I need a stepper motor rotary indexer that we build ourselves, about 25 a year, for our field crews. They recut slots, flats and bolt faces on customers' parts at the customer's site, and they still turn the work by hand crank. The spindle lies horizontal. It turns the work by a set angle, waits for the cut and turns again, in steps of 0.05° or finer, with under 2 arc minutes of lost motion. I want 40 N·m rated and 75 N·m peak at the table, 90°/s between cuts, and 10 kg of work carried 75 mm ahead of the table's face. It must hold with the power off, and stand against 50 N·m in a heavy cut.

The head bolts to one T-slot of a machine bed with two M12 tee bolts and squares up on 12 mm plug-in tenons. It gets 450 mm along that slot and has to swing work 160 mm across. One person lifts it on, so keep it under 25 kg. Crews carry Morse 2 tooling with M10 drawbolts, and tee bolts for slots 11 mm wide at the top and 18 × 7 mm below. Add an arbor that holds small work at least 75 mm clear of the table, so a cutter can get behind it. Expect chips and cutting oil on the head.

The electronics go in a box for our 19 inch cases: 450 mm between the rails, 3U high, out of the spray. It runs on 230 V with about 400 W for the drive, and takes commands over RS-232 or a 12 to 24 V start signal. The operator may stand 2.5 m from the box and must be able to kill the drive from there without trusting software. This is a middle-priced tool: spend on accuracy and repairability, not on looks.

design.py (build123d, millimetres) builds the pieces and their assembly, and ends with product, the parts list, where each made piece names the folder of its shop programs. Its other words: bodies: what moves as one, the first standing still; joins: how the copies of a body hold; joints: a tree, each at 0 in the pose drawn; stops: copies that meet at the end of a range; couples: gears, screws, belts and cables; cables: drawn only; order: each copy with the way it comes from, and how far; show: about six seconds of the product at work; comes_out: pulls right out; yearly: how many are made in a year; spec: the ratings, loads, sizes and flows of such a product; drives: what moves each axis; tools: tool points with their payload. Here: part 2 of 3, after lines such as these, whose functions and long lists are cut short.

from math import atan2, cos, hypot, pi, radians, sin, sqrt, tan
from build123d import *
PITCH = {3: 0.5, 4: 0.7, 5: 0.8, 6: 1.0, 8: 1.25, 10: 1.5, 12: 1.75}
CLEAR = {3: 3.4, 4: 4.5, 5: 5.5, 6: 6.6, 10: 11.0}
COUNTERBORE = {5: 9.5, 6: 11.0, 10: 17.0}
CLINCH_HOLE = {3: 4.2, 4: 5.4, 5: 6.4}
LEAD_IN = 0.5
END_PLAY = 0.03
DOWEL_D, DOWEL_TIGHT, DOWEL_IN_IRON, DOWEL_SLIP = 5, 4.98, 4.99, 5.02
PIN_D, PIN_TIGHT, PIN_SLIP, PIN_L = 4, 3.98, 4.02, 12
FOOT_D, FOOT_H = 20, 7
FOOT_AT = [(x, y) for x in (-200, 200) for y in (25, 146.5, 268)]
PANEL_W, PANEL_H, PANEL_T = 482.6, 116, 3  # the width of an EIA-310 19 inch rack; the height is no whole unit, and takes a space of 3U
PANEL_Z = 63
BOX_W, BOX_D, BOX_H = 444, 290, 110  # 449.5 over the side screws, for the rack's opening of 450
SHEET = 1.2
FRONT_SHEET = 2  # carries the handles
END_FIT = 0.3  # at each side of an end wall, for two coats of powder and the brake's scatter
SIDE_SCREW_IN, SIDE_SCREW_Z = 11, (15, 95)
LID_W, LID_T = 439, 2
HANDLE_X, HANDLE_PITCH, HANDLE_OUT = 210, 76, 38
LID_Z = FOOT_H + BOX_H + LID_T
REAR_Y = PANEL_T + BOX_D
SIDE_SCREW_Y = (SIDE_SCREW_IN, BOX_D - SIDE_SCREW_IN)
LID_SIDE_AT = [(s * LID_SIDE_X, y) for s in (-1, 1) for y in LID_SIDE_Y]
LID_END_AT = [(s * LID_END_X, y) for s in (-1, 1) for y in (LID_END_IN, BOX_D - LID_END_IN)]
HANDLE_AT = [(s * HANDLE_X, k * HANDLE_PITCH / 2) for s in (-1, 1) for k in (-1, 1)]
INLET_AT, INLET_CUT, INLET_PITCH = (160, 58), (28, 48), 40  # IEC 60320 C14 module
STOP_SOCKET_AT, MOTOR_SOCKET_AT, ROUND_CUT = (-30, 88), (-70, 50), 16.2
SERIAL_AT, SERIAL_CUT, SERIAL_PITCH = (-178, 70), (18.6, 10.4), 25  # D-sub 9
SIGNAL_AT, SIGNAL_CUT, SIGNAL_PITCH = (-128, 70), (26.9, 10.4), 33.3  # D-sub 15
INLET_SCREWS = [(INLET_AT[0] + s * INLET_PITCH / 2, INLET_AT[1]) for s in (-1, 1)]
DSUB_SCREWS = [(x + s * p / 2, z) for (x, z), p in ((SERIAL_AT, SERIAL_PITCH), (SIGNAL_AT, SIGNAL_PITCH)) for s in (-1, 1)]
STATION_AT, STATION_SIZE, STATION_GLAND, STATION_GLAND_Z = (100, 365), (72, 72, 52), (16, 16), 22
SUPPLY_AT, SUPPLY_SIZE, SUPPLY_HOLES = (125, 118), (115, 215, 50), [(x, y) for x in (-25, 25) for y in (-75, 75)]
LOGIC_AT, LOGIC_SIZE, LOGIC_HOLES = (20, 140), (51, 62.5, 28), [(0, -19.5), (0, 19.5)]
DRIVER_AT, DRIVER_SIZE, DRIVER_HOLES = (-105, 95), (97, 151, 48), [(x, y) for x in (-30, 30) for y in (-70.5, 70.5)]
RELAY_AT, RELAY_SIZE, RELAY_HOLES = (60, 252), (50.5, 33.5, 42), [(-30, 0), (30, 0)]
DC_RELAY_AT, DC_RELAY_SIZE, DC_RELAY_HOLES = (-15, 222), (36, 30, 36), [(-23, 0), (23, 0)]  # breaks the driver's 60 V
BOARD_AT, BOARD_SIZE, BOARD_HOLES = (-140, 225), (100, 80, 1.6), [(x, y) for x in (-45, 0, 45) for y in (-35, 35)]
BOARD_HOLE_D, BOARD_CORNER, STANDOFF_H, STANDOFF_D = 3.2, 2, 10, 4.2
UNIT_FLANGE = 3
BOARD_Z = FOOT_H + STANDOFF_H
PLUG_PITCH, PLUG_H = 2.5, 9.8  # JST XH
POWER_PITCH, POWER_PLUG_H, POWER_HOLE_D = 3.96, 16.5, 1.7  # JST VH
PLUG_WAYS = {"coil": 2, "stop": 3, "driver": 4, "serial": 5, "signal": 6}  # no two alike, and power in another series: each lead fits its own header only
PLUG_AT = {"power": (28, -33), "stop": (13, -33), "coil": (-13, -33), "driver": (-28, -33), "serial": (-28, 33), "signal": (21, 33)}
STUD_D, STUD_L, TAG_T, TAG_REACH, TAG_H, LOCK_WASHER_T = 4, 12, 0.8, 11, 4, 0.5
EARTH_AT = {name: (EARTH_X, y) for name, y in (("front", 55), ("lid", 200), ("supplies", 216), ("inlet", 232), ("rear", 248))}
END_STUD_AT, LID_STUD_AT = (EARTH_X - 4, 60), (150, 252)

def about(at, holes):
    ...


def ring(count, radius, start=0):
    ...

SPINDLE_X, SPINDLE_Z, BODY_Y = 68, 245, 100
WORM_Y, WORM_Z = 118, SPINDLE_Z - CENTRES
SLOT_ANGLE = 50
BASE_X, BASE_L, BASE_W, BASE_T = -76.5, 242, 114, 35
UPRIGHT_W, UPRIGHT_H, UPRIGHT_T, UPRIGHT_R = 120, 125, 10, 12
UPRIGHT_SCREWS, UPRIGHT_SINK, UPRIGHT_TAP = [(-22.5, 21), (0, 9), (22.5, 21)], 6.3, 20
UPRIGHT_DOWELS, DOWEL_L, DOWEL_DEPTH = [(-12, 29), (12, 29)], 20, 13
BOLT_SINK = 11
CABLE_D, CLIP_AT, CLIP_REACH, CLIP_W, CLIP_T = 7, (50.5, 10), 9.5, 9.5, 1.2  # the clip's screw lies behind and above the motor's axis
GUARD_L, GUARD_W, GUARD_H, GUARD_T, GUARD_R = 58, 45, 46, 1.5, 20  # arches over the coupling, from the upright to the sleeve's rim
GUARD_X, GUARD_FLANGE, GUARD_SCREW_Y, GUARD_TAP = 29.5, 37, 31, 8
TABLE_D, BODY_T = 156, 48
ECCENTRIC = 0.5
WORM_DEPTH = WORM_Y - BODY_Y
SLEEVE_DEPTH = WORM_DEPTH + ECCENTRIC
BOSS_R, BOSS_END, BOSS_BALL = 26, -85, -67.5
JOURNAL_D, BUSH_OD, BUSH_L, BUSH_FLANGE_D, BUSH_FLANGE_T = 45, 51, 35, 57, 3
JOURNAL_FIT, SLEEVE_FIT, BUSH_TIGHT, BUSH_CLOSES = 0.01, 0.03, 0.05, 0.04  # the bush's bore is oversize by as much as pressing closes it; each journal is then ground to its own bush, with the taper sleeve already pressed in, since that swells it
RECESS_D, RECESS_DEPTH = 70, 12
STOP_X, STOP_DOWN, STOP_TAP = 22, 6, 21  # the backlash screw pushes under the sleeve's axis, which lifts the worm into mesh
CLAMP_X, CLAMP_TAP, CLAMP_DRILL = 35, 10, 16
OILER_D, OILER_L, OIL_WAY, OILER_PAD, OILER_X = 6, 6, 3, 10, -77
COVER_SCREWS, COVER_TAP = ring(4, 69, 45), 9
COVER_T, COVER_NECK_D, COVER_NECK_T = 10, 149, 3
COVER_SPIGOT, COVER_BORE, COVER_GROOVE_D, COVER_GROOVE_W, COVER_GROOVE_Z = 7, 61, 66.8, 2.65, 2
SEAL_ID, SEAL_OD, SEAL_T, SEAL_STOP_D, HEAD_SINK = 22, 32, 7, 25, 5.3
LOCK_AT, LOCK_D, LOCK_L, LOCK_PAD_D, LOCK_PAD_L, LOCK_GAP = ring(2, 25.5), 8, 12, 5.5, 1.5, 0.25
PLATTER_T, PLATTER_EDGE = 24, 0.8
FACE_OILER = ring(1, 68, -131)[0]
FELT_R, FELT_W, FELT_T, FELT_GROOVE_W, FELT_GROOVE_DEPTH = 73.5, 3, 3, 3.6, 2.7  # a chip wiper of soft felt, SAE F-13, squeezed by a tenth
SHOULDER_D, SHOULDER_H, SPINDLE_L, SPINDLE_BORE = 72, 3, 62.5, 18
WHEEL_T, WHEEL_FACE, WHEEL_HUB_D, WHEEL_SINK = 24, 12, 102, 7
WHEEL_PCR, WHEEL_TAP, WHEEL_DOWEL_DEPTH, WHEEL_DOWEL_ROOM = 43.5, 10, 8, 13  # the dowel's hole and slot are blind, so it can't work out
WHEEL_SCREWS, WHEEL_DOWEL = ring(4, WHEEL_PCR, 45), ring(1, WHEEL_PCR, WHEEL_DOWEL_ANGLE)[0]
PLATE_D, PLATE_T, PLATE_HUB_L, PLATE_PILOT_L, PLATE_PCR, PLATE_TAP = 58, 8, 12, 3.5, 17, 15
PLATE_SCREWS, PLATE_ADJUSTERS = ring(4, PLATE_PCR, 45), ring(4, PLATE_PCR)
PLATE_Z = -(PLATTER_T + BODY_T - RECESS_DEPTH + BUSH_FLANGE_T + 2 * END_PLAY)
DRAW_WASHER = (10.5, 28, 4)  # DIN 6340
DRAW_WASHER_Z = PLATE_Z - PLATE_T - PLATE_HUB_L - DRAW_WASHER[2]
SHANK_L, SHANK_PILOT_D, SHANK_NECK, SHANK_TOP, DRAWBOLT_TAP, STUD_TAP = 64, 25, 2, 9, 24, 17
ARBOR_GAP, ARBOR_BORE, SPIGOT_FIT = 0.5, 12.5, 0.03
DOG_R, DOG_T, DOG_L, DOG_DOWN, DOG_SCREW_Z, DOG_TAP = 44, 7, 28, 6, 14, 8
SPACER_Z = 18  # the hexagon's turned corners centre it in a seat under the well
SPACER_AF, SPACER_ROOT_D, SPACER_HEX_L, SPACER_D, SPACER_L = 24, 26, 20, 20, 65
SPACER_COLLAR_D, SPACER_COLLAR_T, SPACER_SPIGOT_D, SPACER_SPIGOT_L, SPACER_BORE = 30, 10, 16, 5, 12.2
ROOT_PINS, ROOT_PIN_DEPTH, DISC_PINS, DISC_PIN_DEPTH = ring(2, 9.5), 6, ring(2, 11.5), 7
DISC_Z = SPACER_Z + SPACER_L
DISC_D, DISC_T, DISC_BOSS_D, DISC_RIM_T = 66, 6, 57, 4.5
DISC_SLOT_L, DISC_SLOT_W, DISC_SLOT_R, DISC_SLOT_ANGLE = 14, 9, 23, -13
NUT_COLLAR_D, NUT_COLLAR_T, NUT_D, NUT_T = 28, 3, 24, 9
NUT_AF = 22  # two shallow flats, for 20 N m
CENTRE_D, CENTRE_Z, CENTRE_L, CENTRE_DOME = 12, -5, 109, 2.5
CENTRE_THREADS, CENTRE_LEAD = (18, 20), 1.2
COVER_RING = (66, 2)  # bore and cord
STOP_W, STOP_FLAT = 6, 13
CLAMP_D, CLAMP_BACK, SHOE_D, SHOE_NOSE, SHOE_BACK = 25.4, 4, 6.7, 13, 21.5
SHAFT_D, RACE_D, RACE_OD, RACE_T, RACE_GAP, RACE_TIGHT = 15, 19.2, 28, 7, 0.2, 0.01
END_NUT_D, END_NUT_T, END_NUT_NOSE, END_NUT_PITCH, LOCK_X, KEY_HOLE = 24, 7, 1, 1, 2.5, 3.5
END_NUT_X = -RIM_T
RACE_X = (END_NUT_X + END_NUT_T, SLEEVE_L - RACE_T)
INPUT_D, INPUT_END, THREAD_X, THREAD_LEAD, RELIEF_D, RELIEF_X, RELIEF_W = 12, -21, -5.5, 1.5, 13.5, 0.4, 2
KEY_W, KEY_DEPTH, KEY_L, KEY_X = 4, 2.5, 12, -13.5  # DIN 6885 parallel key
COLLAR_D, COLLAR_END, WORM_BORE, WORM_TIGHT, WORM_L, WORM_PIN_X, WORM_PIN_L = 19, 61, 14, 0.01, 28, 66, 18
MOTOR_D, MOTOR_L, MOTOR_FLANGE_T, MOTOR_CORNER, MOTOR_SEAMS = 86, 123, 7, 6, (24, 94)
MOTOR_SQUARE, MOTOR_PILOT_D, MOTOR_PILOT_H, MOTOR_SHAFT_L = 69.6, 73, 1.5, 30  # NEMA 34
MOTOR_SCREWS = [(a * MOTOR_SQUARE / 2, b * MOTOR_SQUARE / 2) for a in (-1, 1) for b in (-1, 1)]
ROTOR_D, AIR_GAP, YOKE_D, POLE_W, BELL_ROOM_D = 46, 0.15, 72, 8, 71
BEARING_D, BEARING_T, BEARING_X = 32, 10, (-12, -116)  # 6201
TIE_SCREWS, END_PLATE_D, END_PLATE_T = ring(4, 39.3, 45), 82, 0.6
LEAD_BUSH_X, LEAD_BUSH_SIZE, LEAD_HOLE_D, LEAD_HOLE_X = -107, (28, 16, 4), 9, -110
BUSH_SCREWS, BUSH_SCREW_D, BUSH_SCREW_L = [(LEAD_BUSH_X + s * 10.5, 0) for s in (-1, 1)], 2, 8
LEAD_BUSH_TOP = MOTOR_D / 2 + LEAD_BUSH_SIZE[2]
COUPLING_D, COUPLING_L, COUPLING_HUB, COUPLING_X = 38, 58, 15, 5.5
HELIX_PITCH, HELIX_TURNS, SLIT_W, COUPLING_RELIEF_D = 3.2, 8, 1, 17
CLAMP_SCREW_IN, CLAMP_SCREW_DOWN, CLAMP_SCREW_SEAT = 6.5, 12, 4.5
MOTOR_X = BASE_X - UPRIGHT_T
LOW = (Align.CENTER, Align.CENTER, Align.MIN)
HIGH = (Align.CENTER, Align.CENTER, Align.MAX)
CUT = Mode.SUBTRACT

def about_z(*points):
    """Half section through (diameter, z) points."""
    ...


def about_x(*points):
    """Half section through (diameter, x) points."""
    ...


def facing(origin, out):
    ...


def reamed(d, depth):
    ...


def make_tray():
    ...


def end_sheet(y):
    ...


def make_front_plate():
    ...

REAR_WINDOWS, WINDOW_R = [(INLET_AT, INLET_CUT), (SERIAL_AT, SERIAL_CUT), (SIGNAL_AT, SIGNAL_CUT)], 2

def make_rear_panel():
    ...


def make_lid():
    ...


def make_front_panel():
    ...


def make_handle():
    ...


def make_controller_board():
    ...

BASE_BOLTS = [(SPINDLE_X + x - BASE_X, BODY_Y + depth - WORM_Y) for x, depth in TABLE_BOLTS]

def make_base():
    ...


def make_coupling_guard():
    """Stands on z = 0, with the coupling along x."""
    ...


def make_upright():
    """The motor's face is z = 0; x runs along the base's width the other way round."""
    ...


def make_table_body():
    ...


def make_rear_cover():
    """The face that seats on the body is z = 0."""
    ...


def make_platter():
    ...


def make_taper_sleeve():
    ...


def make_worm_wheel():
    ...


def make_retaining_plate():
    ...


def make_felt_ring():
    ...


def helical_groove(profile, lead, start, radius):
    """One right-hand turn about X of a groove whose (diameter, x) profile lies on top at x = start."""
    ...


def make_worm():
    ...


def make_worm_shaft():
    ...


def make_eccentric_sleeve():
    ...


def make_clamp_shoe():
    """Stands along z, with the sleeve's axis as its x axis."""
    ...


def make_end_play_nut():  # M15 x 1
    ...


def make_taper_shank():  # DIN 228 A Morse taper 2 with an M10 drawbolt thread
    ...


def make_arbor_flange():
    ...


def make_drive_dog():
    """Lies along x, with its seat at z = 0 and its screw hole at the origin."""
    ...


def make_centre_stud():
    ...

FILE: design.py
def make_spacer():
    c, root, spigot = LEAD_IN, SPACER_ROOT_D - SPIGOT_FIT, SPACER_SPIGOT_D - SPIGOT_FIT
    neck, top = SPACER_L - SPACER_COLLAR_T, SPACER_L + SPACER_SPIGOT_L
    with BuildPart() as spacer:
        revolve(about_z((SPACER_BORE, 0), (root - 2 * c, 0), (root, c), (root, SPACER_HEX_L), (SPACER_D, SPACER_HEX_L), (SPACER_D, neck),
                        (SPACER_COLLAR_D - 2 * c, neck), (SPACER_COLLAR_D, neck + c), (SPACER_COLLAR_D, SPACER_L - c), (SPACER_COLLAR_D - 2 * c, SPACER_L),
                        (spigot, SPACER_L), (spigot, top - c), (spigot - 2 * c, top), (SPACER_BORE, top)), Axis.Z)
        with Locations(*[facing((x, y, 0), (0, 0, -1)) for x, y in ROOT_PINS]):
            add(reamed(PIN_TIGHT, ROOT_PIN_DEPTH), mode=CUT)
        with Locations(*[(x, y, SPACER_L) for x, y in DISC_PINS]):
            add(reamed(PIN_TIGHT, DISC_PIN_DEPTH), mode=CUT)
        with BuildSketch():
            Circle(SPACER_ROOT_D)
            RegularPolygon(SPACER_AF / 2, 6, major_radius=False, mode=CUT)
        extrude(amount=SPACER_HEX_L, mode=CUT)
    return spacer.part


def make_disc():
    c = LEAD_IN
    with BuildPart() as disc:
        revolve(about_z((SPACER_SPIGOT_D, c), (SPACER_SPIGOT_D + 2 * c, 0), (DISC_D - 2 * c, 0), (DISC_D, c), (DISC_D, DISC_RIM_T - c), (DISC_D - 2 * c, DISC_RIM_T),
                        (DISC_BOSS_D + 2, DISC_RIM_T), (DISC_BOSS_D, DISC_T), (SPACER_SPIGOT_D, DISC_T)), Axis.Z)
        with BuildSketch():
            with PolarLocations(DISC_SLOT_R, 1, DISC_SLOT_ANGLE):
                SlotOverall(DISC_SLOT_L, DISC_SLOT_W, rotation=90)
        extrude(amount=DISC_T, mode=CUT)
        with Locations(*DISC_PINS):  # under the nut's collar
            Hole(PIN_SLIP / 2)
    return disc.part


def make_collar_nut():
    c = LEAD_IN
    with BuildPart() as nut:
        revolve(about_z((CENTRE_D, 0), (NUT_COLLAR_D, 0), (NUT_COLLAR_D, NUT_COLLAR_T - c), (NUT_COLLAR_D - 2 * c, NUT_COLLAR_T), (NUT_D, NUT_COLLAR_T),
                        (NUT_D, NUT_T - 1), (NUT_D - 2, NUT_T), (CENTRE_D, NUT_T)), Axis.Z)
        with BuildSketch(Plane.XY.offset(NUT_COLLAR_T)):
            Circle(NUT_COLLAR_D)
            Rectangle(NUT_AF, NUT_COLLAR_D, mode=CUT)
        extrude(amount=NUT_T, mode=CUT)
    return nut.part


# ---------------------------------------------------------------- bought: motor and coupling
def make_motor_front_bell():
    seam = -MOTOR_SEAMS[0]
    with BuildPart() as bell:
        with BuildSketch(Plane.YZ):
            RectangleRounded(MOTOR_D + 0.2, MOTOR_D + 0.2, MOTOR_CORNER)
            with Locations(*MOTOR_SCREWS):
                Circle(CLEAR[5] / 2, mode=CUT)
        extrude(amount=-MOTOR_FLANGE_T)
        revolve(about_x((0, MOTOR_PILOT_H), (MOTOR_PILOT_D, MOTOR_PILOT_H), (MOTOR_PILOT_D, -1), (MOTOR_D, -1), (MOTOR_D, seam + 0.6), (MOTOR_D - 1.2, seam), (0, seam)), Axis.X)
        revolve(about_x((0, MOTOR_PILOT_H), (INPUT_D + 2, MOTOR_PILOT_H), (INPUT_D + 2, BEARING_X[0] + BEARING_T), (BEARING_D, BEARING_X[0] + BEARING_T), (BEARING_D, BEARING_X[0]),
                        (BELL_ROOM_D, BEARING_X[0]), (BELL_ROOM_D, seam), (0, seam)), Axis.X, mode=CUT)
        with BuildSketch(Plane.YZ.offset(seam)):
            with Locations(*TIE_SCREWS):
                Circle(2)
        extrude(amount=12, mode=CUT)
    return bell.part


def make_motor_stator():
    bore = ROTOR_D / 2 + AIR_GAP
    with BuildPart() as stator:
        with BuildSketch(Plane.YZ.offset(-MOTOR_SEAMS[0])):
            Circle(MOTOR_D / 2)
            Circle(YOKE_D / 2, mode=CUT)
            with PolarLocations(bore - 2, 8):
                Rectangle(YOKE_D / 2 - bore + 3, POLE_W, align=(Align.MIN, Align.CENTER))
                Rectangle(4.5, 2 * POLE_W - 1, align=(Align.MIN, Align.CENTER))
            Circle(bore, mode=CUT)
            for turn in (-10.8, -3.6, 3.6, 10.8):
                with PolarLocations(bore, 8, turn):
                    Rectangle(1.6, 1.5, mode=CUT)
            with Locations(*TIE_SCREWS):
                Circle(2.1, mode=CUT)
        extrude(amount=MOTOR_SEAMS[0] - MOTOR_SEAMS[1])
    return stator.part


def make_motor_coil():
    stack = MOTOR_SEAMS[1] - MOTOR_SEAMS[0]
    with BuildPart() as coil:
        with BuildSketch(Plane.XY.offset(ROTOR_D / 2 + 3)):
            with Locations((-sum(MOTOR_SEAMS) / 2, 0)):
                RectangleRounded(stack + 14, POLE_W + 11, 7)
                Rectangle(stack, POLE_W, mode=CUT)
        extrude(amount=7.5)
    return coil.part


def make_motor_rear_bell():
    seam, back = -MOTOR_SEAMS[1], END_PLATE_T - MOTOR_L
    with BuildPart() as bell:
        revolve(about_x((BELL_ROOM_D, seam), (MOTOR_D - 1.2, seam), (MOTOR_D, seam - 0.6), (MOTOR_D, 1 - MOTOR_L), (MOTOR_D - 2, -MOTOR_L), (END_PLATE_D, -MOTOR_L), (END_PLATE_D, back),
                        (BEARING_D - 6, back), (BEARING_D - 6, BEARING_X[1]), (BEARING_D, BEARING_X[1]), (BEARING_D, BEARING_X[1] + BEARING_T),
                        (BEARING_D + 8, BEARING_X[1] + BEARING_T), (BEARING_D + 8, BEARING_X[1]), (BELL_ROOM_D, BEARING_X[1])), Axis.X)
        with Locations(*[facing((back, y, z), (-1, 0, 0)) for y, z in TIE_SCREWS]):
            CounterBoreHole(2.1, 2.9, 4.4)
        with Locations((LEAD_HOLE_X, 0, BELL_ROOM_D / 2 - 2)):
            Cylinder(LEAD_HOLE_D / 2, 12, align=LOW, mode=CUT)
        with Locations(*[(x, y, LEAD_BUSH_TOP) for x, y in BUSH_SCREWS]):
            Cylinder(BUSH_SCREW_D / 2, BUSH_SCREW_L + 1, align=HIGH, mode=CUT)
    return bell.part


def make_motor_end_plate():
    with BuildPart() as plate:
        with BuildSketch(Plane.YZ.offset(-MOTOR_L)):
            Circle(END_PLATE_D / 2)
        extrude(amount=END_PLATE_T)
    return plate.part


def make_motor_tie_screw():
    seat, tip = END_PLATE_T + 4.4 - MOTOR_L, 10 - MOTOR_SEAMS[0]
    with BuildPart() as screw:
        revolve(about_x((0, seat - 3), (5.6, seat - 3), (5.6, seat), (4, seat), (4, tip), (0, tip)), Axis.X)
    return screw.part


def make_motor_lead_bush():
    length, width, height = LEAD_BUSH_SIZE
    with BuildPart() as bush:
        with BuildSketch(Plane.XY.offset(LEAD_BUSH_TOP)):
            with Locations((LEAD_BUSH_X, 0)):
                RectangleRounded(length, width, 4)
            with Locations((LEAD_HOLE_X, 0)):
                Circle(LEAD_HOLE_D / 2, mode=CUT)
            with Locations(*BUSH_SCREWS):
                Circle(BUSH_SCREW_D / 2 + 0.1, mode=CUT)
        extrude(amount=-2 * height)
        fillet(bush.faces().sort_by(Axis.Z)[-1].outer_wire().edges(), 1.5)
        Cylinder(MOTOR_D / 2, 2 * MOTOR_L, rotation=(0, 90, 0), mode=CUT)
    return bush.part


def make_motor_rotor():  # four cups of 50 teeth on two magnets
    cup, gap = 16, 2
    with BuildPart() as rotor:
        revolve(about_x((0, MOTOR_SHAFT_L), (INPUT_D - 1, MOTOR_SHAFT_L), (INPUT_D, MOTOR_SHAFT_L - 0.5), (INPUT_D, BEARING_X[0]), (16, BEARING_X[0]), (16, -MOTOR_SEAMS[0] - 1),
                        (ROTOR_D - 6, -MOTOR_SEAMS[0] - 1), (ROTOR_D - 6, 1 - MOTOR_SEAMS[1]), (16, 1 - MOTOR_SEAMS[1]), (16, BEARING_X[1] + BEARING_T),
                        (INPUT_D, BEARING_X[1] + BEARING_T), (INPUT_D, BEARING_X[1]), (0, BEARING_X[1])), Axis.X)
        for k, turn in enumerate((0, 3.6, 3.6, 0)):
            with BuildSketch(Plane.YZ.offset(-MOTOR_SEAMS[0] - k * (cup + gap))):
                Polygon(*[ring(1, r, turn + 7.2 * n + a)[0] for n in range(50) for r, a in ((ROTOR_D / 2 - 1.2, -2), (ROTOR_D / 2, -1.4), (ROTOR_D / 2, 1.4), (ROTOR_D / 2 - 1.2, 2))], align=None)
            extrude(amount=-cup)
        with BuildSketch(Plane.XY.offset(INPUT_D / 2 - KEY_DEPTH)):
            with Locations((MOTOR_SHAFT_L - 14, 0)):
                SlotOverall(25, KEY_W)
        extrude(amount=KEY_W)
    return rotor.part


def make_coupling():
    start = (COUPLING_L - HELIX_TURNS * HELIX_PITCH) / 2
    inner, outer = COUPLING_RELIEF_D - 1, COUPLING_D + 1
    slit = helical_groove([(inner, -SLIT_W / 2), (inner, SLIT_W / 2), (outer, SLIT_W / 2), (outer, -SLIT_W / 2)], HELIX_PITCH, start, COUPLING_D / 2)
    with BuildPart() as coupling:
        revolve(about_x((INPUT_D, 0), (COUPLING_D - 2, 0), (COUPLING_D, 1), (COUPLING_D, COUPLING_L - 1), (COUPLING_D - 2, COUPLING_L), (INPUT_D, COUPLING_L),
                        (INPUT_D, COUPLING_L - COUPLING_HUB), (COUPLING_RELIEF_D, COUPLING_L - COUPLING_HUB), (COUPLING_RELIEF_D, COUPLING_HUB), (INPUT_D, COUPLING_HUB)), Axis.X)
        Box(COUPLING_L, KEY_W, INPUT_D / 2 + 1.8, align=(Align.MIN, Align.CENTER, Align.MIN), mode=CUT)
        for x, end in ((CLAMP_SCREW_IN, 0), (COUPLING_L - CLAMP_SCREW_IN, COUPLING_L)):
            with Locations((end, 0, 0)):
                Box(2 * (COUPLING_HUB - 1), SLIT_W, COUPLING_D, align=HIGH, mode=CUT)
            with Locations(facing((x, -CLAMP_SCREW_SEAT, -CLAMP_SCREW_DOWN), (0, -1, 0))):
                Cylinder(COUNTERBORE[5] / 2, COUPLING_D, align=LOW, mode=CUT)
                Cylinder(CLEAR[5] / 2, CLAMP_SCREW_SEAT, align=HIGH, mode=CUT)
                Cylinder(5 / 2, COUPLING_D, align=HIGH, mode=CUT)
        for k in range(HELIX_TURNS):
            add(Pos(k * HELIX_PITCH, 0, 0) * slit, mode=CUT, clean=False)
    return coupling.part


# ---------------------------------------------------------------- bought: bushes, seals, small parts
def make_ring(bore, outside, length):
    with BuildPart() as part:
        revolve(about_z((bore, 0), (outside, 0), (outside, length), (bore, length)), Axis.Z)
    return part.part


def make_journal_bush():
    """At its sizes as sold. The flange stands on z = 0, the body goes down."""
    c, bore, seat, end = 0.4, JOURNAL_D + BUSH_CLOSES, BUSH_OD + BUSH_TIGHT, BUSH_FLANGE_T - BUSH_L
    with BuildPart() as bush:
        revolve(about_z((bore, BUSH_FLANGE_T), (BUSH_FLANGE_D, BUSH_FLANGE_T), (BUSH_FLANGE_D, 0), (seat, 0), (seat, end + c), (seat - 2 * c, end), (bore + 2 * c, end), (bore, end + c)), Axis.Z)
    return bush.part


def make_lip_seal():
    with BuildPart() as seal:
        revolve(about_z((SEAL_OD + 0.2, 0), (SEAL_OD + 0.2, SEAL_T), (SEAL_OD - 3, SEAL_T), (SEAL_OD - 3, 1.5), (SEAL_ID + 4, 1.5), (SEAL_ID + 3, SEAL_T - 1),
                        (SEAL_ID - 0.3, SEAL_T - 2), (SEAL_ID + 1.5, 0)), Axis.Z)
    return seal.part


def make_o_ring(bore, cord):
    with BuildPart() as part:
        Torus((bore + cord) / 2, cord / 2)
    return part.part


def make_oiler(head):
    with BuildPart() as oiler:
        Cylinder(OILER_D / 2 + 0.008, OILER_L, align=HIGH)
        if head:
            Cylinder(OILER_PAD / 2 - 0.5, head, align=LOW)
            fillet(oiler.edges().sort_by(Axis.Z)[-1], head - 1)
        with Locations((0, 0, head)):
            Hole(1.5, 1.5)
        with Locations((0, 0, head - 1.9)):
            Sphere(1.8)
    return oiler.part


def make_key():
    with BuildPart() as key:
        with BuildSketch():
            SlotOverall(KEY_L, KEY_W)
        extrude(amount=KEY_W)
    return key.part


def hex_socket(across, top):
    with BuildSketch(Plane.XY.offset(top), mode=Mode.PRIVATE) as socket:
        RegularPolygon(across / 2, 6, major_radius=False)
    return socket.sketch


def shank(d, length):
    c = min(0.12 * d, 0.6)
    return [(d, 0), (d, c - length), (d - 2 * c, -length), (0, -length)]


def make_cap_screw(d, length):
    head, key = {4: (7, 3), 5: (8.5, 4), 6: (10, 5), 10: (16, 8)}[d]
    with BuildPart() as screw:
        revolve(about_z((0, d), (head - 0.2 * d, d), (head, 0.9 * d), (head, 0), *shank(d, length)), Axis.Z)
        extrude(hex_socket(key, d), amount=-0.55 * d, mode=CUT)
    return screw.part


def make_button_screw(d, length):
    head, high, key = 1.9 * d, 0.55 * d, {2: 1.3, 3: 2, 4: 2.5, 5: 3}[d]
    with BuildPart() as screw:
        with BuildSketch(Plane.XZ):
            with BuildLine():
                crown, rim = (0.4 * d, high), (head / 2, 0.08 * d)
                Polyline(rim, (head / 2, 0), *[(a / 2, z) for a, z in shank(d, length)], (0, high), crown)
                RadiusArc(crown, rim, d)
            make_face()
        revolve(axis=Axis.Z)
        extrude(hex_socket(key, high), amount=-0.6 * high, mode=CUT)
    return screw.part


def make_set_screw(d, length):
    with BuildPart() as screw:
        revolve(about_z((0, 0), *shank(d, length)), Axis.Z)
        extrude(hex_socket(d / 2, 0), amount=-0.39 * length, mode=CUT)
    return screw.part


def make_lock_screw():
    with BuildPart() as screw:
        add(make_set_screw(LOCK_D, LOCK_L))
        with Locations((0, 0, -LOCK_L)):
            Cylinder(LOCK_PAD_D / 2, LOCK_PAD_L, align=HIGH)
    return screw.part


def make_hex_nut(d, across, high):
    with BuildPart() as nut:
        extrude(hex_socket(across, 0), amount=high)
        c = 0.09 * across
        revolve(about_z((d, 0), (across, 0), (across + 2 * c, 0.6 * c), (across + 2 * c, high - 0.6 * c), (across, high), (d, high)), Axis.Z, mode=Mode.INTERSECT)
    return nut.part


def make_clinch_nut(d):
    body, high = {3: (6.3, 1.5), 4: (7.9, 2), 5: (8.7, 2)}[d]
    with BuildPart() as nut:
        revolve(about_z((d, high), (body, high), (body, 0), (CLINCH_HOLE[d], 0), (CLINCH_HOLE[d], -0.9), (d, -0.9)), Axis.Z)
    return nut.part


def make_pin(d, length):
    with BuildPart() as pin:
        Cylinder(d / 2, length, align=LOW)
        chamfer(pin.edges().filter_by(GeomType.CIRCLE), 0.5)
    return pin.part


def make_earth_stud():
    with BuildPart() as stud:
        Cylinder(STUD_D / 2, STUD_L, align=LOW)
        chamfer(stud.edges().sort_by(Axis.Z)[-1], 0.45)
    return stud.part


def make_earth_tag():
    with BuildPart() as tag:
        with BuildSketch():
            Circle(4.5)
            with Locations((-8, 0)):
                Rectangle(12, 6)
            Circle(2.15, mode=CUT)
        extrude(amount=TAG_T)
        with Locations((-TAG_REACH, 0, 0)):
            Box(6, 6, TAG_H, align=LOW)
    return tag.part


def make_foot():
    with BuildPart() as foot:
        Cone(0.42 * FOOT_D, FOOT_D / 2, FOOT_H, align=HIGH)
    return foot.part


# ---------------------------------------------------------------- bought: electrics
SUPPLY_POLES = dict(zip(("L", "N", "E", "-1", "-2", "-3", "+1", "+2", "+3"), [(38 - 9.5 * k, SUPPLY_SIZE[1] / 2 - 6.5, 20) for k in range(9)]))
LOGIC_POLES = dict(zip(("L", "N", "E", "-", "+"), [(16.5 - 8.25 * k, LOGIC_SIZE[1] / 2 + 7, 18) for k in range(5)]))
DRIVER_POLES = dict(zip(("signal", "-", "+", "motor"), [(DRIVER_SIZE[0] / 2 + 6, y, 26) for y in (-38, 14, 20, 34)]))
RELAY_POLES = dict(zip(("coil a", "coil b", "L out", "N out", "L in", "N in"), [(x, y, RELAY_SIZE[2] + 10) for x in (-18, 0, 18) for y in (-8, 8)]))
DC_RELAY_POLES = dict(zip(("+ out", "coil b", "+ in", "coil a"), [(x, y, DC_RELAY_SIZE[2] + 10) for x in (-12, 12) for y in (-8, 8)]))
INLET_POLES = {"L": (-8, -52, 14), "N": (-8, -52, 2), "E": (8, -52, -10)}
UNIT_TAP = 5
SOCKET_D, SOCKET_FRONT, SOCKET_BACK, PLUG_L, STOP_BACK, DSUB_BACK = 16, 10, 16, 42, 28, 10
STOP_STEM_D, MUSHROOM_D = 22, 40
JACK_POST_H, JACK_POST_L = 4.8, 6


def terminal_strip(poles, pitch):
    """Barrier strip with a screw under each pole."""
    xs, (_, y, z) = [p[0] for p in poles.values()], next(iter(poles.values()))
    with BuildPart(mode=Mode.PRIVATE) as strip:
        with Locations((0, y - 0.5, 0)):
            Box(max(xs) - min(xs) + pitch + 1.5, 14, z + 3, align=LOW)
        with Locations(*[(x, y + 1, z - 2) for x in xs]):
            Box(pitch - 1.5, 13, 6, align=LOW, mode=CUT)
        with Locations(*[(x, y, z - 2) for x in xs]):
            Cylinder(pitch / 3, 2, align=LOW)
    return strip.part


def make_power_supply():
    w, l, h = SUPPLY_SIZE
    with BuildPart() as supply:
        Box(w, l, h, align=LOW)
        with Locations((0, l / 2, 6)):
            Box(w - 4, 28, h, align=LOW, mode=CUT)
        add(terminal_strip(SUPPLY_POLES, 9.5))
        with BuildSketch(Plane.XY.offset(h)):  # fan grille
            with Locations((15, -55)):
                for r in (28, 21, 14):
                    Circle(r)
                    Circle(r - 4, mode=CUT)
                Rectangle(60, 4, mode=CUT)
                Rectangle(4, 60, mode=CUT)
        extrude(amount=-2, mode=CUT)
        with Locations(*SUPPLY_HOLES):
            Cylinder(4 / 2, UNIT_TAP, align=LOW, mode=CUT)
    return supply.part


def make_logic_supply():
    with BuildPart() as supply:
        Box(*LOGIC_SIZE, align=LOW)
        add(terminal_strip(LOGIC_POLES, 8.25))
        with Locations((0, 0, LOGIC_SIZE[2])):
            with GridLocations(8, 18, 5, 3):
                Box(3, 13, 1, align=HIGH, mode=CUT)
        with Locations(*LOGIC_HOLES):
            Cylinder(3 / 2, UNIT_TAP, align=LOW, mode=CUT)
    return supply.part


def make_stepper_driver():
    w, l, h = DRIVER_SIZE
    with BuildPart() as driver:
        Box(w, l, UNIT_FLANGE, align=LOW)
        Box(w, l - 22, h, align=LOW)
        with Locations((0, 0, h)):  # heat sink
            with GridLocations(8, 0, 11, 1):
                Box(5.5, l, 16, align=HIGH, mode=CUT)
        with Locations((w / 2 + 6, -38, 11), (w / 2 + 6, 27, 11)):  # keyed screw plugs
            Box(12, 34, 15, align=LOW)
        with Locations(*DRIVER_HOLES):
            Hole(CLEAR[4] / 2)
    return driver.part


def make_relay(size, holes, poles):
    with BuildPart() as relay:
        with BuildSketch():
            RectangleRounded(size[0] + 18, size[1], 4)
            with Locations(*holes):
                Circle(CLEAR[4] / 2, mode=CUT)
        extrude(amount=UNIT_FLANGE)
        Box(*size, align=LOW)
        with Locations(*poles.values()):
            Box(3, 7, 10, align=HIGH)
    return relay.part


def make_mains_inlet():
    """The flange lies on the panel at y = 0; C14 mouth below, rocker above."""
    w, h = INLET_CUT
    with BuildPart() as inlet:
        with BuildSketch(Plane.XZ):
            RectangleRounded(INLET_PITCH + 8, h + 8, 5)
            with GridLocations(INLET_PITCH, 0, 2, 1):
                Circle(CLEAR[3] / 2, mode=CUT)
        extrude(amount=-UNIT_FLANGE)
        with BuildSketch(Plane.XZ):
            RectangleRounded(w - 0.6, h - 0.6, WINDOW_R)
        extrude(amount=43)
        with BuildSketch(Plane.XZ.offset(-UNIT_FLANGE)):
            Polygon((-12.2, -22), (12.2, -22), (12.2, -10.5), (7.2, -5.5), (-7.2, -5.5), (-12.2, -10.5), align=None)
            with Locations((-7, -16), (7, -16), (0, -12)):
                Rectangle(2, 4, mode=CUT)
        extrude(amount=16, mode=CUT)
        with Locations((0, UNIT_FLANGE, 2), (0, UNIT_FLANGE, 16)):  # fuse drawer and rocker
            Box(22, 4, 10)
        with Locations(*INLET_POLES.values()):
            Box(7, 9, 3, align=(Align.CENTER, Align.MIN, Align.CENTER))
    return inlet.part


def make_stop_box():
    """Stands on z = 0, with its cable gland toward -x."""
    length, width, height = STATION_SIZE
    with BuildPart() as box:
        with BuildSketch():
            RectangleRounded(length, width, 6)
        extrude(amount=height)
        fillet(box.faces().sort_by(Axis.Z)[-1].edges(), 3)
        with Locations((0, 0, height)):
            Hole(STOP_STEM_D / 2, STOP_BACK)
        with Locations(facing((-length / 2, 0, STATION_GLAND_Z), (-1, 0, 0))):
            Cylinder(STATION_GLAND[0] / 2, STATION_GLAND[1], align=LOW)
    return box.part


def make_stop_button():
    with BuildPart() as button:
        revolve(about_z((0, -STOP_BACK), (STOP_STEM_D, -STOP_BACK), (STOP_STEM_D, 0), (29, 0), (29, 4), (20, 4), (20, 9),
                        (MUSHROOM_D, 13), (MUSHROOM_D, 18), (MUSHROOM_D - 10, 22), (0, 23)), Axis.Z)
    return button.part


def make_round_socket():
    with BuildPart() as socket:
        revolve(about_z((0, -SOCKET_BACK), (10, -SOCKET_BACK), (10, -11), (SOCKET_D, -11), (SOCKET_D, 0), (19, 0), (19, 2), (SOCKET_D, 2), (SOCKET_D, SOCKET_FRONT),
                        (12.6, SOCKET_FRONT), (12.6, 1), (0, 1)), Axis.Z)
    return socket.part


def make_round_plug():
    with BuildPart() as plug:
        revolve(about_z((0, 1), (12.4, 1), (12.4, SOCKET_FRONT), (SOCKET_D, SOCKET_FRONT), (SOCKET_D, 3), (19, 3), (19, 14), (16, 14), (16, 30), (12, 35), (12, PLUG_L), (0, PLUG_L)), Axis.Z)
    return plug.part


def make_dsub(cut, pitch):
    """D-sub socket with tapped ears, which lie behind the panel at z = 0."""
    w, h = cut[0] - 2.3, cut[1] - 2.5
    with BuildPart() as socket:
        with BuildSketch():
            RectangleRounded(pitch + 6, 12.5, 1)
            with GridLocations(pitch, 0, 2, 1):
                Circle(3 / 2, mode=CUT)
        extrude(amount=-5)
        with BuildSketch() as shell:
            Trapezoid(w, h, 80)
            fillet(shell.vertices(), 2)
        extrude(shell.sketch, amount=6)
        extrude(shell.sketch, amount=-DSUB_BACK)
    return socket.part


def make_jack_post():
    """Holds a D-sub socket to the panel and takes the plug's locking screw."""
    with BuildPart() as post:
        extrude(hex_socket(5, 0), amount=JACK_POST_H)
        revolve(about_z((0, 0), *shank(3, JACK_POST_L)), Axis.Z)
        with Locations((0, 0, JACK_POST_H)):
            Hole(3 / 2, JACK_POST_H - 1)
    return post.part


def make_cable_clip():
    """Lies on z = 0 with its screw hole at the origin; the cable runs along y."""
    outside = CABLE_D / 2 + CLIP_T
    with BuildPart() as clip:
        with BuildSketch(Plane.XZ):
            with Locations((CLIP_REACH, outside)):
                Circle(outside)
            with Locations((-CLIP_W / 2, 0)):
                Rectangle(CLIP_REACH + CLIP_W / 2, 2 * CLIP_T, align=Align.MIN)
            with Locations((CLIP_REACH, outside)):
                Circle(CABLE_D / 2, mode=CUT)
        extrude(amount=CLIP_W / 2, both=True)
        Hole(CLEAR[4] / 2)
    return clip.part


def make_board_plug(ways):
    """JST XH header with its keyed plug in it."""
    with BuildPart() as plug:
        Box(PLUG_PITCH * (ways + 1), 5.75, 7, align=LOW)
        Box(PLUG_PITCH * ways + 0.8, 4.1, PLUG_H, align=LOW)
    return plug.part


def make_power_plug():
    """JST VH header of two ways with its latched plug on it."""
    with BuildPart() as plug:
        Box(2 * POWER_PITCH, 8.5, 10.9, align=LOW)
        Box(2 * POWER_PITCH, 6.4, POWER_PLUG_H, align=LOW)
    return plug.part


# ---------------------------------------------------------------- places
TRAY = Pos(0, PANEL_T, FOOT_H)
FLOOR = TRAY * Pos(0, 0, SHEET)
BASE = Pos(BASE_X, WORM_Y, LID_Z)
BODY = Pos(SPINDLE_X, BODY_Y, SPINDLE_Z) * Rot(90, 0, 0)
PLATTER = BODY * Pos(0, 0, PLATTER_T + END_PLAY) * Rot(0, 0, SLOT_ANGLE)
WORM = Pos(SPINDLE_X + BOSS_END, WORM_Y, WORM_Z)
SLEEVE = WORM * Pos(0, ECCENTRIC, 0)
MOTOR = Pos(MOTOR_X, WORM_Y, WORM_Z)
COUPLING = MOTOR * Pos(COUPLING_X, 0, 0)
BOARD = Pos(BOARD_AT[0], PANEL_T + BOARD_AT[1], BOARD_Z)
DOWN, TO_RIGHT, TO_LEFT, TO_FRONT, TO_REAR = Rot(180, 0, 0), Rot(0, 90, 0), Rot(0, -90, 0), Rot(90, 0, 0), Rot(-90, 0, 0)
STATION = Pos(*STATION_AT)
LOCKS = [PLATTER * Rot(0, 0, -SLOT_ANGLE) * Pos(x, y, PLATE_Z - PLATE_T - LOCK_GAP - LOCK_PAD_L - LOCK_L) * DOWN for x, y in LOCK_AT]
CLIP = MOTOR * Plane(origin=(0, *CLIP_AT), x_dir=(0, 1, 0), z_dir=(-1, 0, 0)).location


def on_rear(at, inward=0):
    return Pos(at[0], REAR_Y - inward, FOOT_H + at[1])


def on_side(s, y, z, inward=0):
    return TRAY * Pos(s * (BOX_W / 2 - inward), y, z)


# Each earth stud's place, and the sheet that it stands in
EARTH_POINTS = {**{name: (TRAY * Pos(*at), SHEET) for name, at in EARTH_AT.items()},
                "front plate": (TRAY * Pos(END_STUD_AT[0], 0, END_STUD_AT[1]) * TO_REAR * Rot(0, 0, -90), FRONT_SHEET),
                "rear panel": (on_rear(END_STUD_AT) * TO_FRONT * Rot(0, 0, 90), SHEET),
                "lid plate": (TRAY * Pos(*LID_STUD_AT, BOX_H + LID_T) * DOWN * Rot(0, 0, 180), LID_T)}

if __name__ == "__main__":
    handle, foot, coil, tie_screw = make_handle(), make_foot(), make_motor_coil(), make_motor_tie_screw()
    clinch = {d: make_clinch_nut(d) for d in CLINCH_HOLE}
    button = {size: make_button_screw(*size) for size in ((5, 8), (4, 5), (4, 8), (4, 12), (3, 4), (3, 8), (BUSH_SCREW_D, BUSH_SCREW_L))}
    cap = {size: make_cap_screw(*size) for size in ((4, 12), (5, 12), (5, 16), (5, 25), (6, 20), (10, 35), (10, 40))}
    dowel, adjuster, standoff = make_pin(DOWEL_D, DOWEL_L), make_set_screw(5, 8), make_ring(3, STANDOFF_D, STANDOFF_H)
    inner_ring, outer_ring = make_ring(SHAFT_D, RACE_D, RACE_T), make_ring(RACE_D + 2 * RACE_GAP, RACE_OD, RACE_T)
    bearing, drive_pin, lock_screw = make_ring(INPUT_D, BEARING_D, BEARING_T), make_pin(PIN_D, PIN_L), make_lock_screw()

    earth_stud, earth_tag, earth_nut, ring_nut = make_earth_stud(), make_earth_tag(), make_hex_nut(4, 7, 3.2), make_hex_nut(SOCKET_D, 19, 3)
    plug, lock_washer = {name: make_board_plug(ways) for name, ways in PLUG_WAYS.items()}, make_ring(4.3, 8, LOCK_WASHER_T)
    side_places = [(s, y, z) for y in SIDE_SCREW_Y for s in (-1, 1) for z in SIDE_SCREW_Z]
    unit_screws = about(DRIVER_AT, DRIVER_HOLES) + about(RELAY_AT, RELAY_HOLES) + about(DC_RELAY_AT, DC_RELAY_HOLES)
    earth_points, jack_post = EARTH_POINTS.values(), make_jack_post()
    lid_nuts = [(x, y, SHEET) for x, y in LID_SIDE_AT] + [(x, y, end_sheet(y)) for x, y in LID_END_AT]
    on_board = lambda name: BOARD * Pos(*PLUG_AT[name], BOARD_SIZE[2])

    assembly = Compound(children=[
        TRAY * make_tray(),  # Tray-1
        TRAY * make_front_plate(),  # Front plate-1
        Pos(0, REAR_Y, FOOT_H) * make_rear_panel(),  # Rear panel-1
        TRAY * Pos(0, 0, BOX_H) * make_lid(),  # Lid-1
        Pos(0, PANEL_T, PANEL_Z) * TO_FRONT * make_front_panel(),  # Front panel-1
        *[Pos(s * HANDLE_X, 0, PANEL_Z) * TO_FRONT * Rot(0, 0, 90) * handle for s in (-1, 1)],  # Handle
        *[Pos(x, PANEL_T + FRONT_SHEET, PANEL_Z + z) * TO_REAR * cap[4, 12] for x, z in HANDLE_AT],  # Handle screw
        *[TRAY * Pos(x, y) * foot for x, y in FOOT_AT],  # Foot
        *[TRAY * Pos(x, y, BOX_H - sheet) * DOWN * clinch[5] for x, y, sheet in lid_nuts],  # Lid nut
        *[TRAY * Pos(x, y, BOX_H + LID_T) * button[5, 8] for x, y in LID_SIDE_AT + LID_END_AT],  # Lid screw
        *[on_side(s, y, z, SHEET + END_FIT + end_sheet(y)) * Rot(0, -90 * s, 0) * clinch[5] for s, y, z in side_places],  # Side nut
        *[on_side(s, y, z) * Rot(0, 90 * s, 0) * button[5, 8] for s, y, z in side_places],  # Side screw
        FLOOR * Pos(*SUPPLY_AT) * make_power_supply(),  # Power supply-1
        *[TRAY * Pos(x, y) * DOWN * button[4, 5] for x, y in about(SUPPLY_AT, SUPPLY_HOLES)],  # Supply screw
        FLOOR * Pos(*LOGIC_AT) * make_logic_supply(),  # Logic supply-1
        *[TRAY * Pos(x, y) * DOWN * button[3, 4] for x, y in about(LOGIC_AT, LOGIC_HOLES)],  # Logic supply screw
        FLOOR * Pos(*DRIVER_AT) * make_stepper_driver(),  # Stepper driver-1
        FLOOR * Pos(*RELAY_AT) * make_relay(RELAY_SIZE, RELAY_HOLES, RELAY_POLES),  # Relay-1
        FLOOR * Pos(*DC_RELAY_AT) * make_relay(DC_RELAY_SIZE, DC_RELAY_HOLES, DC_RELAY_POLES),  # DC relay-1
        *[TRAY * Pos(x, y) * DOWN * clinch[4] for x, y in unit_screws],  # Floor nut
        *[FLOOR * Pos(x, y, UNIT_FLANGE) * button[4, 8] for x, y in unit_screws],  # Floor screw
        *[TRAY * Pos(x, y) * standoff for x, y in about(BOARD_AT, BOARD_HOLES)],  # Standoff
        BOARD * make_controller_board(),  # Controller board-1
        *[BOARD * Pos(x, y, BOARD_SIZE[2]) * button[3, 8] for x, y in BOARD_HOLES],  # Board screw
        on_board("power") * make_power_plug(),  # Power plug-1
        on_board("coil") * plug["coil"],  # Two way plug-1
        on_board("stop") * plug["stop"],  # Three way plug-1
        on_board("driver") * plug["driver"],  # Four way plug-1
        on_board("serial") * plug["serial"],  # Five way plug-1
        on_board("signal") * plug["signal"],  # Six way plug-1
        *[place * earth_stud for place, sheet in earth_points],  # Earth stud
        *[place * Pos(0, 0, sheet) * earth_tag for place, sheet in earth_points],  # Earth tag
        *[place * Pos(0, 0, sheet + TAG_T) * lock_washer for place, sheet in earth_points],  # Toothed lock washer
        *[place * Pos(0, 0, sheet + TAG_T + LOCK_WASHER_T) * earth_nut for place, sheet in earth_points],  # Earth nut
        on_rear(INLET_AT) * make_mains_inlet(),  # Mains inlet-1
        *[on_rear(at, SHEET) * TO_FRONT * clinch[3] for at in INLET_SCREWS],  # Inlet nut
        *[on_rear(at, -UNIT_FLANGE) * TO_REAR * button[3, 8] for at in INLET_SCREWS],  # Inlet screw
        on_rear(STOP_SOCKET_AT) * TO_REAR * make_round_socket(),  # Stop socket-1
        on_rear(MOTOR_SOCKET_AT) * TO_REAR * make_round_socket(),  # Motor socket-1
        *[on_rear(at, SHEET) * TO_FRONT * ring_nut for at in (STOP_SOCKET_AT, MOTOR_SOCKET_AT)],  # Ring nut
        on_rear(STOP_SOCKET_AT) * TO_REAR * make_round_plug(),  # Stop plug-1
        on_rear(MOTOR_SOCKET_AT) * TO_REAR * make_round_plug(),  # Motor plug-1
        STATION * make_stop_box(),  # Stop box-1
        STATION * Pos(0, 0, STATION_SIZE[2]) * make_stop_button(),  # Stop button-1
        on_rear(SERIAL_AT, SHEET) * TO_REAR * make_dsub(SERIAL_CUT, SERIAL_PITCH),  # Serial socket-1
        on_rear(SIGNAL_AT, SHEET) * TO_REAR * make_dsub(SIGNAL_CUT, SIGNAL_PITCH),  # Signal socket-1
        *[on_rear(at) * TO_REAR * jack_post for at in DSUB_SCREWS],  # Jack post
        BASE * make_base(),  # Base-1
        Plane(origin=(MOTOR_X, WORM_Y, LID_Z), x_dir=(0, -1, 0), z_dir=(-1, 0, 0)).location * make_upright(),  # Upright-1
        *[BASE * Pos(UPRIGHT_SINK - UPRIGHT_T, y, z) * TO_LEFT * cap[6, 20] for y, z in UPRIGHT_SCREWS],  # Upright screw
        *[BASE * Pos(DOWEL_DEPTH, y, z) * TO_LEFT * dowel for y, z in UPRIGHT_DOWELS],  # Upright dowel
        *[BASE * Pos(x, y, BOLT_SINK) * DOWN * cap[10, 35] for x, y in BASE_BOLTS],  # Table bolt
        BODY * make_table_body(),  # Table body-1
        BODY * Pos(0, 0, RECESS_DEPTH - BODY_T) * DOWN * make_journal_bush(),  # Journal bush-1
        BODY * Pos(OILER_X, 0, -WORM_DEPTH) * TO_LEFT * make_oiler(3),  # Rim oiler-1
        BODY * Pos(0, 0, -BODY_T) * make_rear_cover(),  # Rear cover-1
        BODY * Pos(0, 0, COVER_GROOVE_Z + COVER_GROOVE_W / 2 - BODY_T) * make_o_ring(*COVER_RING),  # Cover O-ring-1
        BODY * Pos(0, 0, -BODY_T - COVER_T) * make_lip_seal(),  # Lip seal-1
        *[BODY * Pos(x, y, HEAD_SINK - BODY_T - COVER_T) * DOWN * cap[5, 12] for x, y in COVER_SCREWS],  # Cover screw
        *[place * lock_screw for place in LOCKS],  # Table lock screw
        SLEEVE * make_eccentric_sleeve(),  # Eccentric sleeve-1
        *[WORM * Pos(x, 0, 0) * TO_RIGHT * outer_ring for x in RACE_X],  # Worm bearing outer ring
        *[WORM * Pos(x, 0, 0) * TO_RIGHT * inner_ring for x in RACE_X],  # Worm bearing inner ring
        SLEEVE * Pos(STOP_X, STOP_FLAT + 25, -STOP_DOWN) * TO_REAR * make_set_screw(5, 25),  # Backlash screw-1
        SLEEVE * Pos(STOP_X, BODY_T - SLEEVE_DEPTH, -STOP_DOWN) * TO_REAR * make_hex_nut(5, 8, 2.5),  # Backlash nut-1
        SLEEVE * Pos(CLAMP_X, 0, 0) * TO_REAR * make_clamp_shoe(),  # Clamp shoe-1
        SLEEVE * Pos(CLAMP_X, SHOE_BACK + 10, 0) * TO_REAR * make_set_screw(8, 10),  # Sleeve clamp screw-1
        WORM * make_worm_shaft(),  # Worm shaft-1
        WORM * make_worm(),  # Worm-1
        WORM * Pos(WORM_PIN_X, 0, -WORM_PIN_L / 2) * make_pin(PIN_D, WORM_PIN_L),  # Worm spring pin-1
        WORM * Pos(END_NUT_X, 0, 0) * make_end_play_nut(),  # End play nut-1
        WORM * Pos(END_NUT_X + LOCK_X, SHAFT_D / 2 + 4, 0) * TO_REAR * make_set_screw(3, 4),  # Nut set screw-1
        WORM * Pos(KEY_X, 0, INPUT_D / 2 - KEY_DEPTH) * make_key(),  # Key-1
        COUPLING * make_coupling(),  # Coupling-1
        *[COUPLING * Pos(x, -CLAMP_SCREW_SEAT, -CLAMP_SCREW_DOWN) * TO_FRONT * cap[5, 16] for x in (CLAMP_SCREW_IN, COUPLING_L - CLAMP_SCREW_IN)],  # Coupling screw
        MOTOR * make_motor_front_bell(),  # Motor front bell-1
        MOTOR * make_motor_stator(),  # Motor stator-1
        *[MOTOR * Rot(45 * k, 0, 0) * coil for k in range(8)],  # Motor coil
        MOTOR * make_motor_rear_bell(),  # Motor rear bell-1
        MOTOR * make_motor_end_plate(),  # Motor end plate-1
        MOTOR * make_motor_lead_bush(),  # Motor lead bush-1
        *[MOTOR * Pos(x, y, LEAD_BUSH_TOP) * button[BUSH_SCREW_D, BUSH_SCREW_L] for x, y in BUSH_SCREWS],  # Lead bush screw
        *[MOTOR * Pos(0, y, z) * tie_screw for y, z in TIE_SCREWS],  # Motor tie rod
        *[MOTOR * Pos(x, 0, 0) * TO_RIGHT * bearing for x in BEARING_X],  # Motor bearing
        MOTOR * make_motor_rotor(),  # Motor rotor-1
        *[MOTOR * Pos(-MOTOR_FLANGE_T, y, z) * TO_LEFT * cap[5, 16] for y, z in MOTOR_SCREWS],  # Motor screw
        CLIP * make_cable_clip(),  # Cable clip-1
        CLIP * Pos(0, 0, 2 * CLIP_T) * button[4, 12],  # Clip screw-1
        BASE * Pos(GUARD_X, 0, BASE_T) * make_coupling_guard(),  # Coupling guard-1
        *[BASE * Pos(GUARD_X, s * GUARD_SCREW_Y, BASE_T + GUARD_T) * button[4, 8] for s in (-1, 1)],  # Guard screw
        PLATTER * make_platter(),  # Platter-1
        PLATTER * make_taper_sleeve(),  # Taper sleeve-1
        PLATTER * Pos(*FACE_OILER) * make_oiler(0),  # Face oiler-1
        PLATTER * Pos(0, 0, FELT_GROOVE_DEPTH - FELT_T - PLATTER_T) * make_felt_ring(),  # Felt ring-1
        PLATTER * Pos(0, 0, -PLATTER_T) * make_worm_wheel(),  # Worm wheel-1
        PLATTER * Pos(*WHEEL_DOWEL, WHEEL_DOWEL_DEPTH - PLATTER_T) * DOWN * dowel,  # Wheel dowel-1
        *[PLATTER * Pos(x, y, WHEEL_SINK - PLATTER_T - WHEEL_T) * DOWN * cap[5, 25] for x, y in WHEEL_SCREWS],  # Wheel screw
        PLATTER * Pos(0, 0, PLATE_Z) * make_retaining_plate(),  # Retaining plate-1
        *[PLATTER * Pos(x, y, PLATE_Z - PLATE_T + HEAD_SINK) * DOWN * cap[5, 16] for x, y in PLATE_SCREWS],  # Plate screw
        *[PLATTER * Pos(x, y, -SPINDLE_L - 8) * DOWN * adjuster for x, y in PLATE_ADJUSTERS],  # Adjusting screw
        PLATTER * make_taper_shank(),  # Taper shank-1
        PLATTER * Pos(0, 0, DRAW_WASHER_Z) * make_ring(*DRAW_WASHER),  # Drawbolt washer-1
        PLATTER * Pos(0, 0, DRAW_WASHER_Z) * DOWN * cap[10, 40],  # Drawbolt-1
        PLATTER * make_arbor_flange(),  # Arbor flange-1
        PLATTER * Plane(origin=(DOG_R, 0, DOG_SCREW_Z), x_dir=(0, 0, 1), z_dir=(1, 0, 0)).location * make_drive_dog(),  # Drive dog-1
        PLATTER * Pos(DOG_R + DOG_T, 0, DOG_SCREW_Z) * TO_RIGHT * button[4, 12],  # Dog screw-1
        PLATTER * Pos(0, 0, CENTRE_Z) * make_centre_stud(),  # Centre stud-1
        PLATTER * Pos(0, 0, SPACER_Z) * make_spacer(),  # Spacer-1
        *[PLATTER * Pos(x, y, SPACER_Z + ROOT_PIN_DEPTH - PIN_L) * drive_pin for x, y in ROOT_PINS],  # Drive pin
        *[PLATTER * Pos(x, y, DISC_Z - DISC_PIN_DEPTH) * drive_pin for x, y in DISC_PINS],  # Drive pin
        PLATTER * Pos(0, 0, DISC_Z) * make_disc(),  # Disc-1
        PLATTER * Pos(0, 0, DISC_Z + DISC_T) * make_collar_nut(),  # Collar nut-1
    ])


# ---------------------------------------------------------------- product
def copies(name, first, last=None):
    """Copies first to last of a piece; with one number, the first so many."""
    return [f"{name}-{k}" for k in (range(first, last + 1) if last else range(1, first + 1))]


def made(name, material, finish, *threads, **more):
    return {name: {"folder": name.lower().replace(" ", "_"), "material": material, "finish": finish, **({"threads": list(threads)} if threads else {}), **more}}


def thread(d, start, end, male=False, pitch=None):
    return {"male": male, "d": d, "pitch": pitch or PITCH[d], "from": list(start), "to": list(end)}


def standard(name, finish="blackened steel"):
    return {"bought": name, "finish": finish}


def unit(name, finish, material, grams, *threads):
    return {"bought": name, "finish": finish, "material": material, "grams": grams, **({"threads": list(threads)} if threads else {})}


def put(names, way, travel, **more):
    return {"put": [names] if isinstance(names, str) else names, "from": list(way), "travel": travel, **more}


def group(name, first, *steps):
    return {"group": name, "steps": [{"put": [first] if isinstance(first, str) else first}, *steps]}


def earthing(first, last, way):
    return [put(copies(name, first, last), way, 20) for name in ("Earth tag", "Toothed lock washer", "Earth nut")]


def spot(place, point=(0, 0, 0)):
    return [round(v, 2) for v in (place * Pos(*point)).position]


def cable(d, colour, *points):
    """Points along the way; each is a place, or a place and a direction."""
    return {"d": d, "finish": f"{colour} plastic", "through": [["frame", *map(list, p)] if len(p) == 2 else ["frame", list(p)] for p in points]}


def arch(d, colour, start, end, height):
    """A lead that rises from one terminal, crosses at that height and drops onto another."""
    run = [b - a for a, b in zip(start, end)][:2]
    way = [round(v / hypot(*run), 3) for v in run] + [0]
    reach = min(hypot(*run) / 2, 25)
    tops = [[round(p[0] + s * reach * way[0], 1), round(p[1] + s * reach * way[1], 1), height] for p, s in ((start, 1), (end, -1))]
    return cable(d, colour, (start, UP), *[(top, way) for top in tops[:2 if hypot(*run) > 60 else 1]], (end, UNDER))


UP, UNDER, LEFT, RIGHT, FRONT, REAR = (0, 0, 1), (0, 0, -1), (-1, 0, 0), (1, 0, 0), (0, -1, 0), (0, 1, 0)
ALONG_SLOT = (cos(radians(SLOT_ANGLE)), 0, sin(radians(SLOT_ANGLE)))
supply = {k: spot(FLOOR * Pos(*SUPPLY_AT), p) for k, p in SUPPLY_POLES.items()}
logic = {k: spot(FLOOR * Pos(*LOGIC_AT), p) for k, p in LOGIC_POLES.items()}
driver = {k: spot(FLOOR * Pos(*DRIVER_AT), p) for k, p in DRIVER_POLES.items()}
relay = {k: spot(FLOOR * Pos(*RELAY_AT), p) for k, p in RELAY_POLES.items()}
dc_relay = {k: spot(FLOOR * Pos(*DC_RELAY_AT), p) for k, p in DC_RELAY_POLES.items()}
inlet = {k: spot(on_rear(INLET_AT), p) for k, p in INLET_POLES.items()}
board = {k: spot(BOARD, (*p, BOARD_SIZE[2] + (POWER_PLUG_H if k == "power" else PLUG_H))) for k, p in PLUG_AT.items()}
earth = {k: spot(place, (-TAG_REACH, 0, sheet + TAG_H)) for k, (place, sheet) in EARTH_POINTS.items()}
clip_eye = spot(CLIP, (CLIP_REACH, 0, CABLE_D / 2 + CLIP_T))
sleeve_mouth = spot(MOTOR, (LEAD_HOLE_X + 10, 2, MOTOR_D / 2 + 10))
socket_back, stop_back = (spot(on_rear(at, SOCKET_BACK)) for at in (MOTOR_SOCKET_AT, STOP_SOCKET_AT))
signal_back = spot(on_rear(SIGNAL_AT, SHEET + DSUB_BACK))
gland = spot(STATION, (-STATION_SIZE[0] / 2 - STATION_GLAND[1], 0, STATION_GLAND_Z))

STEPPER = "stepper motor NEMA 34 round, 86 x 123, 1.8 deg, 4.9 A a phase, 7.5 N m holding, keyed shaft 12"
MOTOR_CASE = ["Motor front bell-1", "Motor stator-1", "Motor rear bell-1", "Motor end plate-1", "Motor lead bush-1", *copies("Lead bush screw", 2), *copies("Motor coil", 8), *copies("Motor tie rod", 4), *copies("Motor bearing", 2)]
BOARD_PLUGS = [f"{name} plug-1" for name in ("Power", "Two way", "Three way", "Four way", "Five way", "Six way")]
WORM_BEARING = "angular contact ball bearing 7902 AC 2RS, 15 x 28 x 7, sealed"
STOP_STATION = "emergency stop station with magnetic foot and 3 m lead, latching 40 mm mushroom button, two normally closed contacts 30 V 2 A"
ROUND_POLES = {"Motor": "four poles 7 A", "Stop": "five poles 5 A"}
TEXTURED, BRIGHT = "#303032 paint", "zinc steel"
TOOL_POINT = spot(PLATTER, (0, 0, 75))
LOCK_OUT, LOCK_TURN = (360 * way / PITCH[LOCK_D] for way in (-LOCK_L, LOCK_GAP))

product = {
    "name": "Stepper rotary indexer with rack driver box",
    "yearly": 25,
    "pieces": {
        **made("Tray", "steel DC01", TEXTURED),
        **made("Front plate", "steel DC01", TEXTURED),
        **made("Rear panel", "steel DC01", TEXTURED),
        **made("Lid", "steel DC01", TEXTURED),
        **made("Front panel", "aluminium 5052-H32", TEXTURED),
        **made("Handle", "aluminium 6063-T6", "#28282a paint"),
        **made("Controller board", "FR4", "green plastic"),
        **made("Base", "aluminium 6061-T6", "aluminium"),
        **made("Upright", "aluminium 6061-T6", "aluminium"),
        **made("Coupling guard", "steel DC01", TEXTURED),
        **made("Table body", "cast iron", "#8e8e8a paint"),
        **made("Rear cover", "mild steel S235", "steel"),
        **made("Platter", "cast iron", "steel"),
        **made("Taper sleeve", "case-hardening steel 16MnCr5", "steel"),
        **made("Retaining plate", "steel C45", "blackened steel"),
        **made("Felt ring", "felt", "grey felt"),
        **made("Worm shaft", "alloy steel 42CrMo4", "steel", thread(SHAFT_D, (THREAD_X, 0, 0), (RELIEF_X, 0, 0), True, END_NUT_PITCH)),
        **made("Eccentric sleeve", "steel C45", "steel"),
        **made("Clamp shoe", "brass C360", "brass"),
        **made("End play nut", "free-cutting steel 11SMnPb30", "blackened steel", thread(SHAFT_D, (0, 0, 0), (END_NUT_T, 0, 0), False, END_NUT_PITCH)),
        **made("Taper shank", "alloy steel 42CrMo4", "steel", thread(CENTRE_D, (0, 0, SHANK_TOP), (0, 0, SHANK_TOP - STUD_TAP))),
        **made("Arbor flange", "steel C45", "steel"),
        **made("Drive dog", "steel C45", "steel"),
        **made("Centre stud", "stainless steel 303", "stainless steel", thread(CENTRE_D, (0, 0, 0), (0, 0, CENTRE_THREADS[0]), True),
               thread(CENTRE_D, (0, 0, CENTRE_L), (0, 0, CENTRE_L - CENTRE_THREADS[1]), True)),
        **made("Spacer", "brass C360", "brass"),
        **made("Disc", "steel C45", "steel"),
        **made("Collar nut", "brass C360", "brass", thread(CENTRE_D, (0, 0, 0), (0, 0, NUT_T))),
        "Motor front bell": unit(STEPPER, "black paint", "aluminium", 280),
        "Motor stator": unit(STEPPER, "black paint", "steel", 1440),
        "Motor coil": unit(STEPPER, "copper", "copper", 70),
        "Motor rear bell": unit(STEPPER, "black paint", "aluminium", 230),
        "Motor end plate": unit(STEPPER, "aluminium", "aluminium", 9),
        "Motor lead bush": unit(STEPPER, "#8c3030 plastic", "PA6", 2),
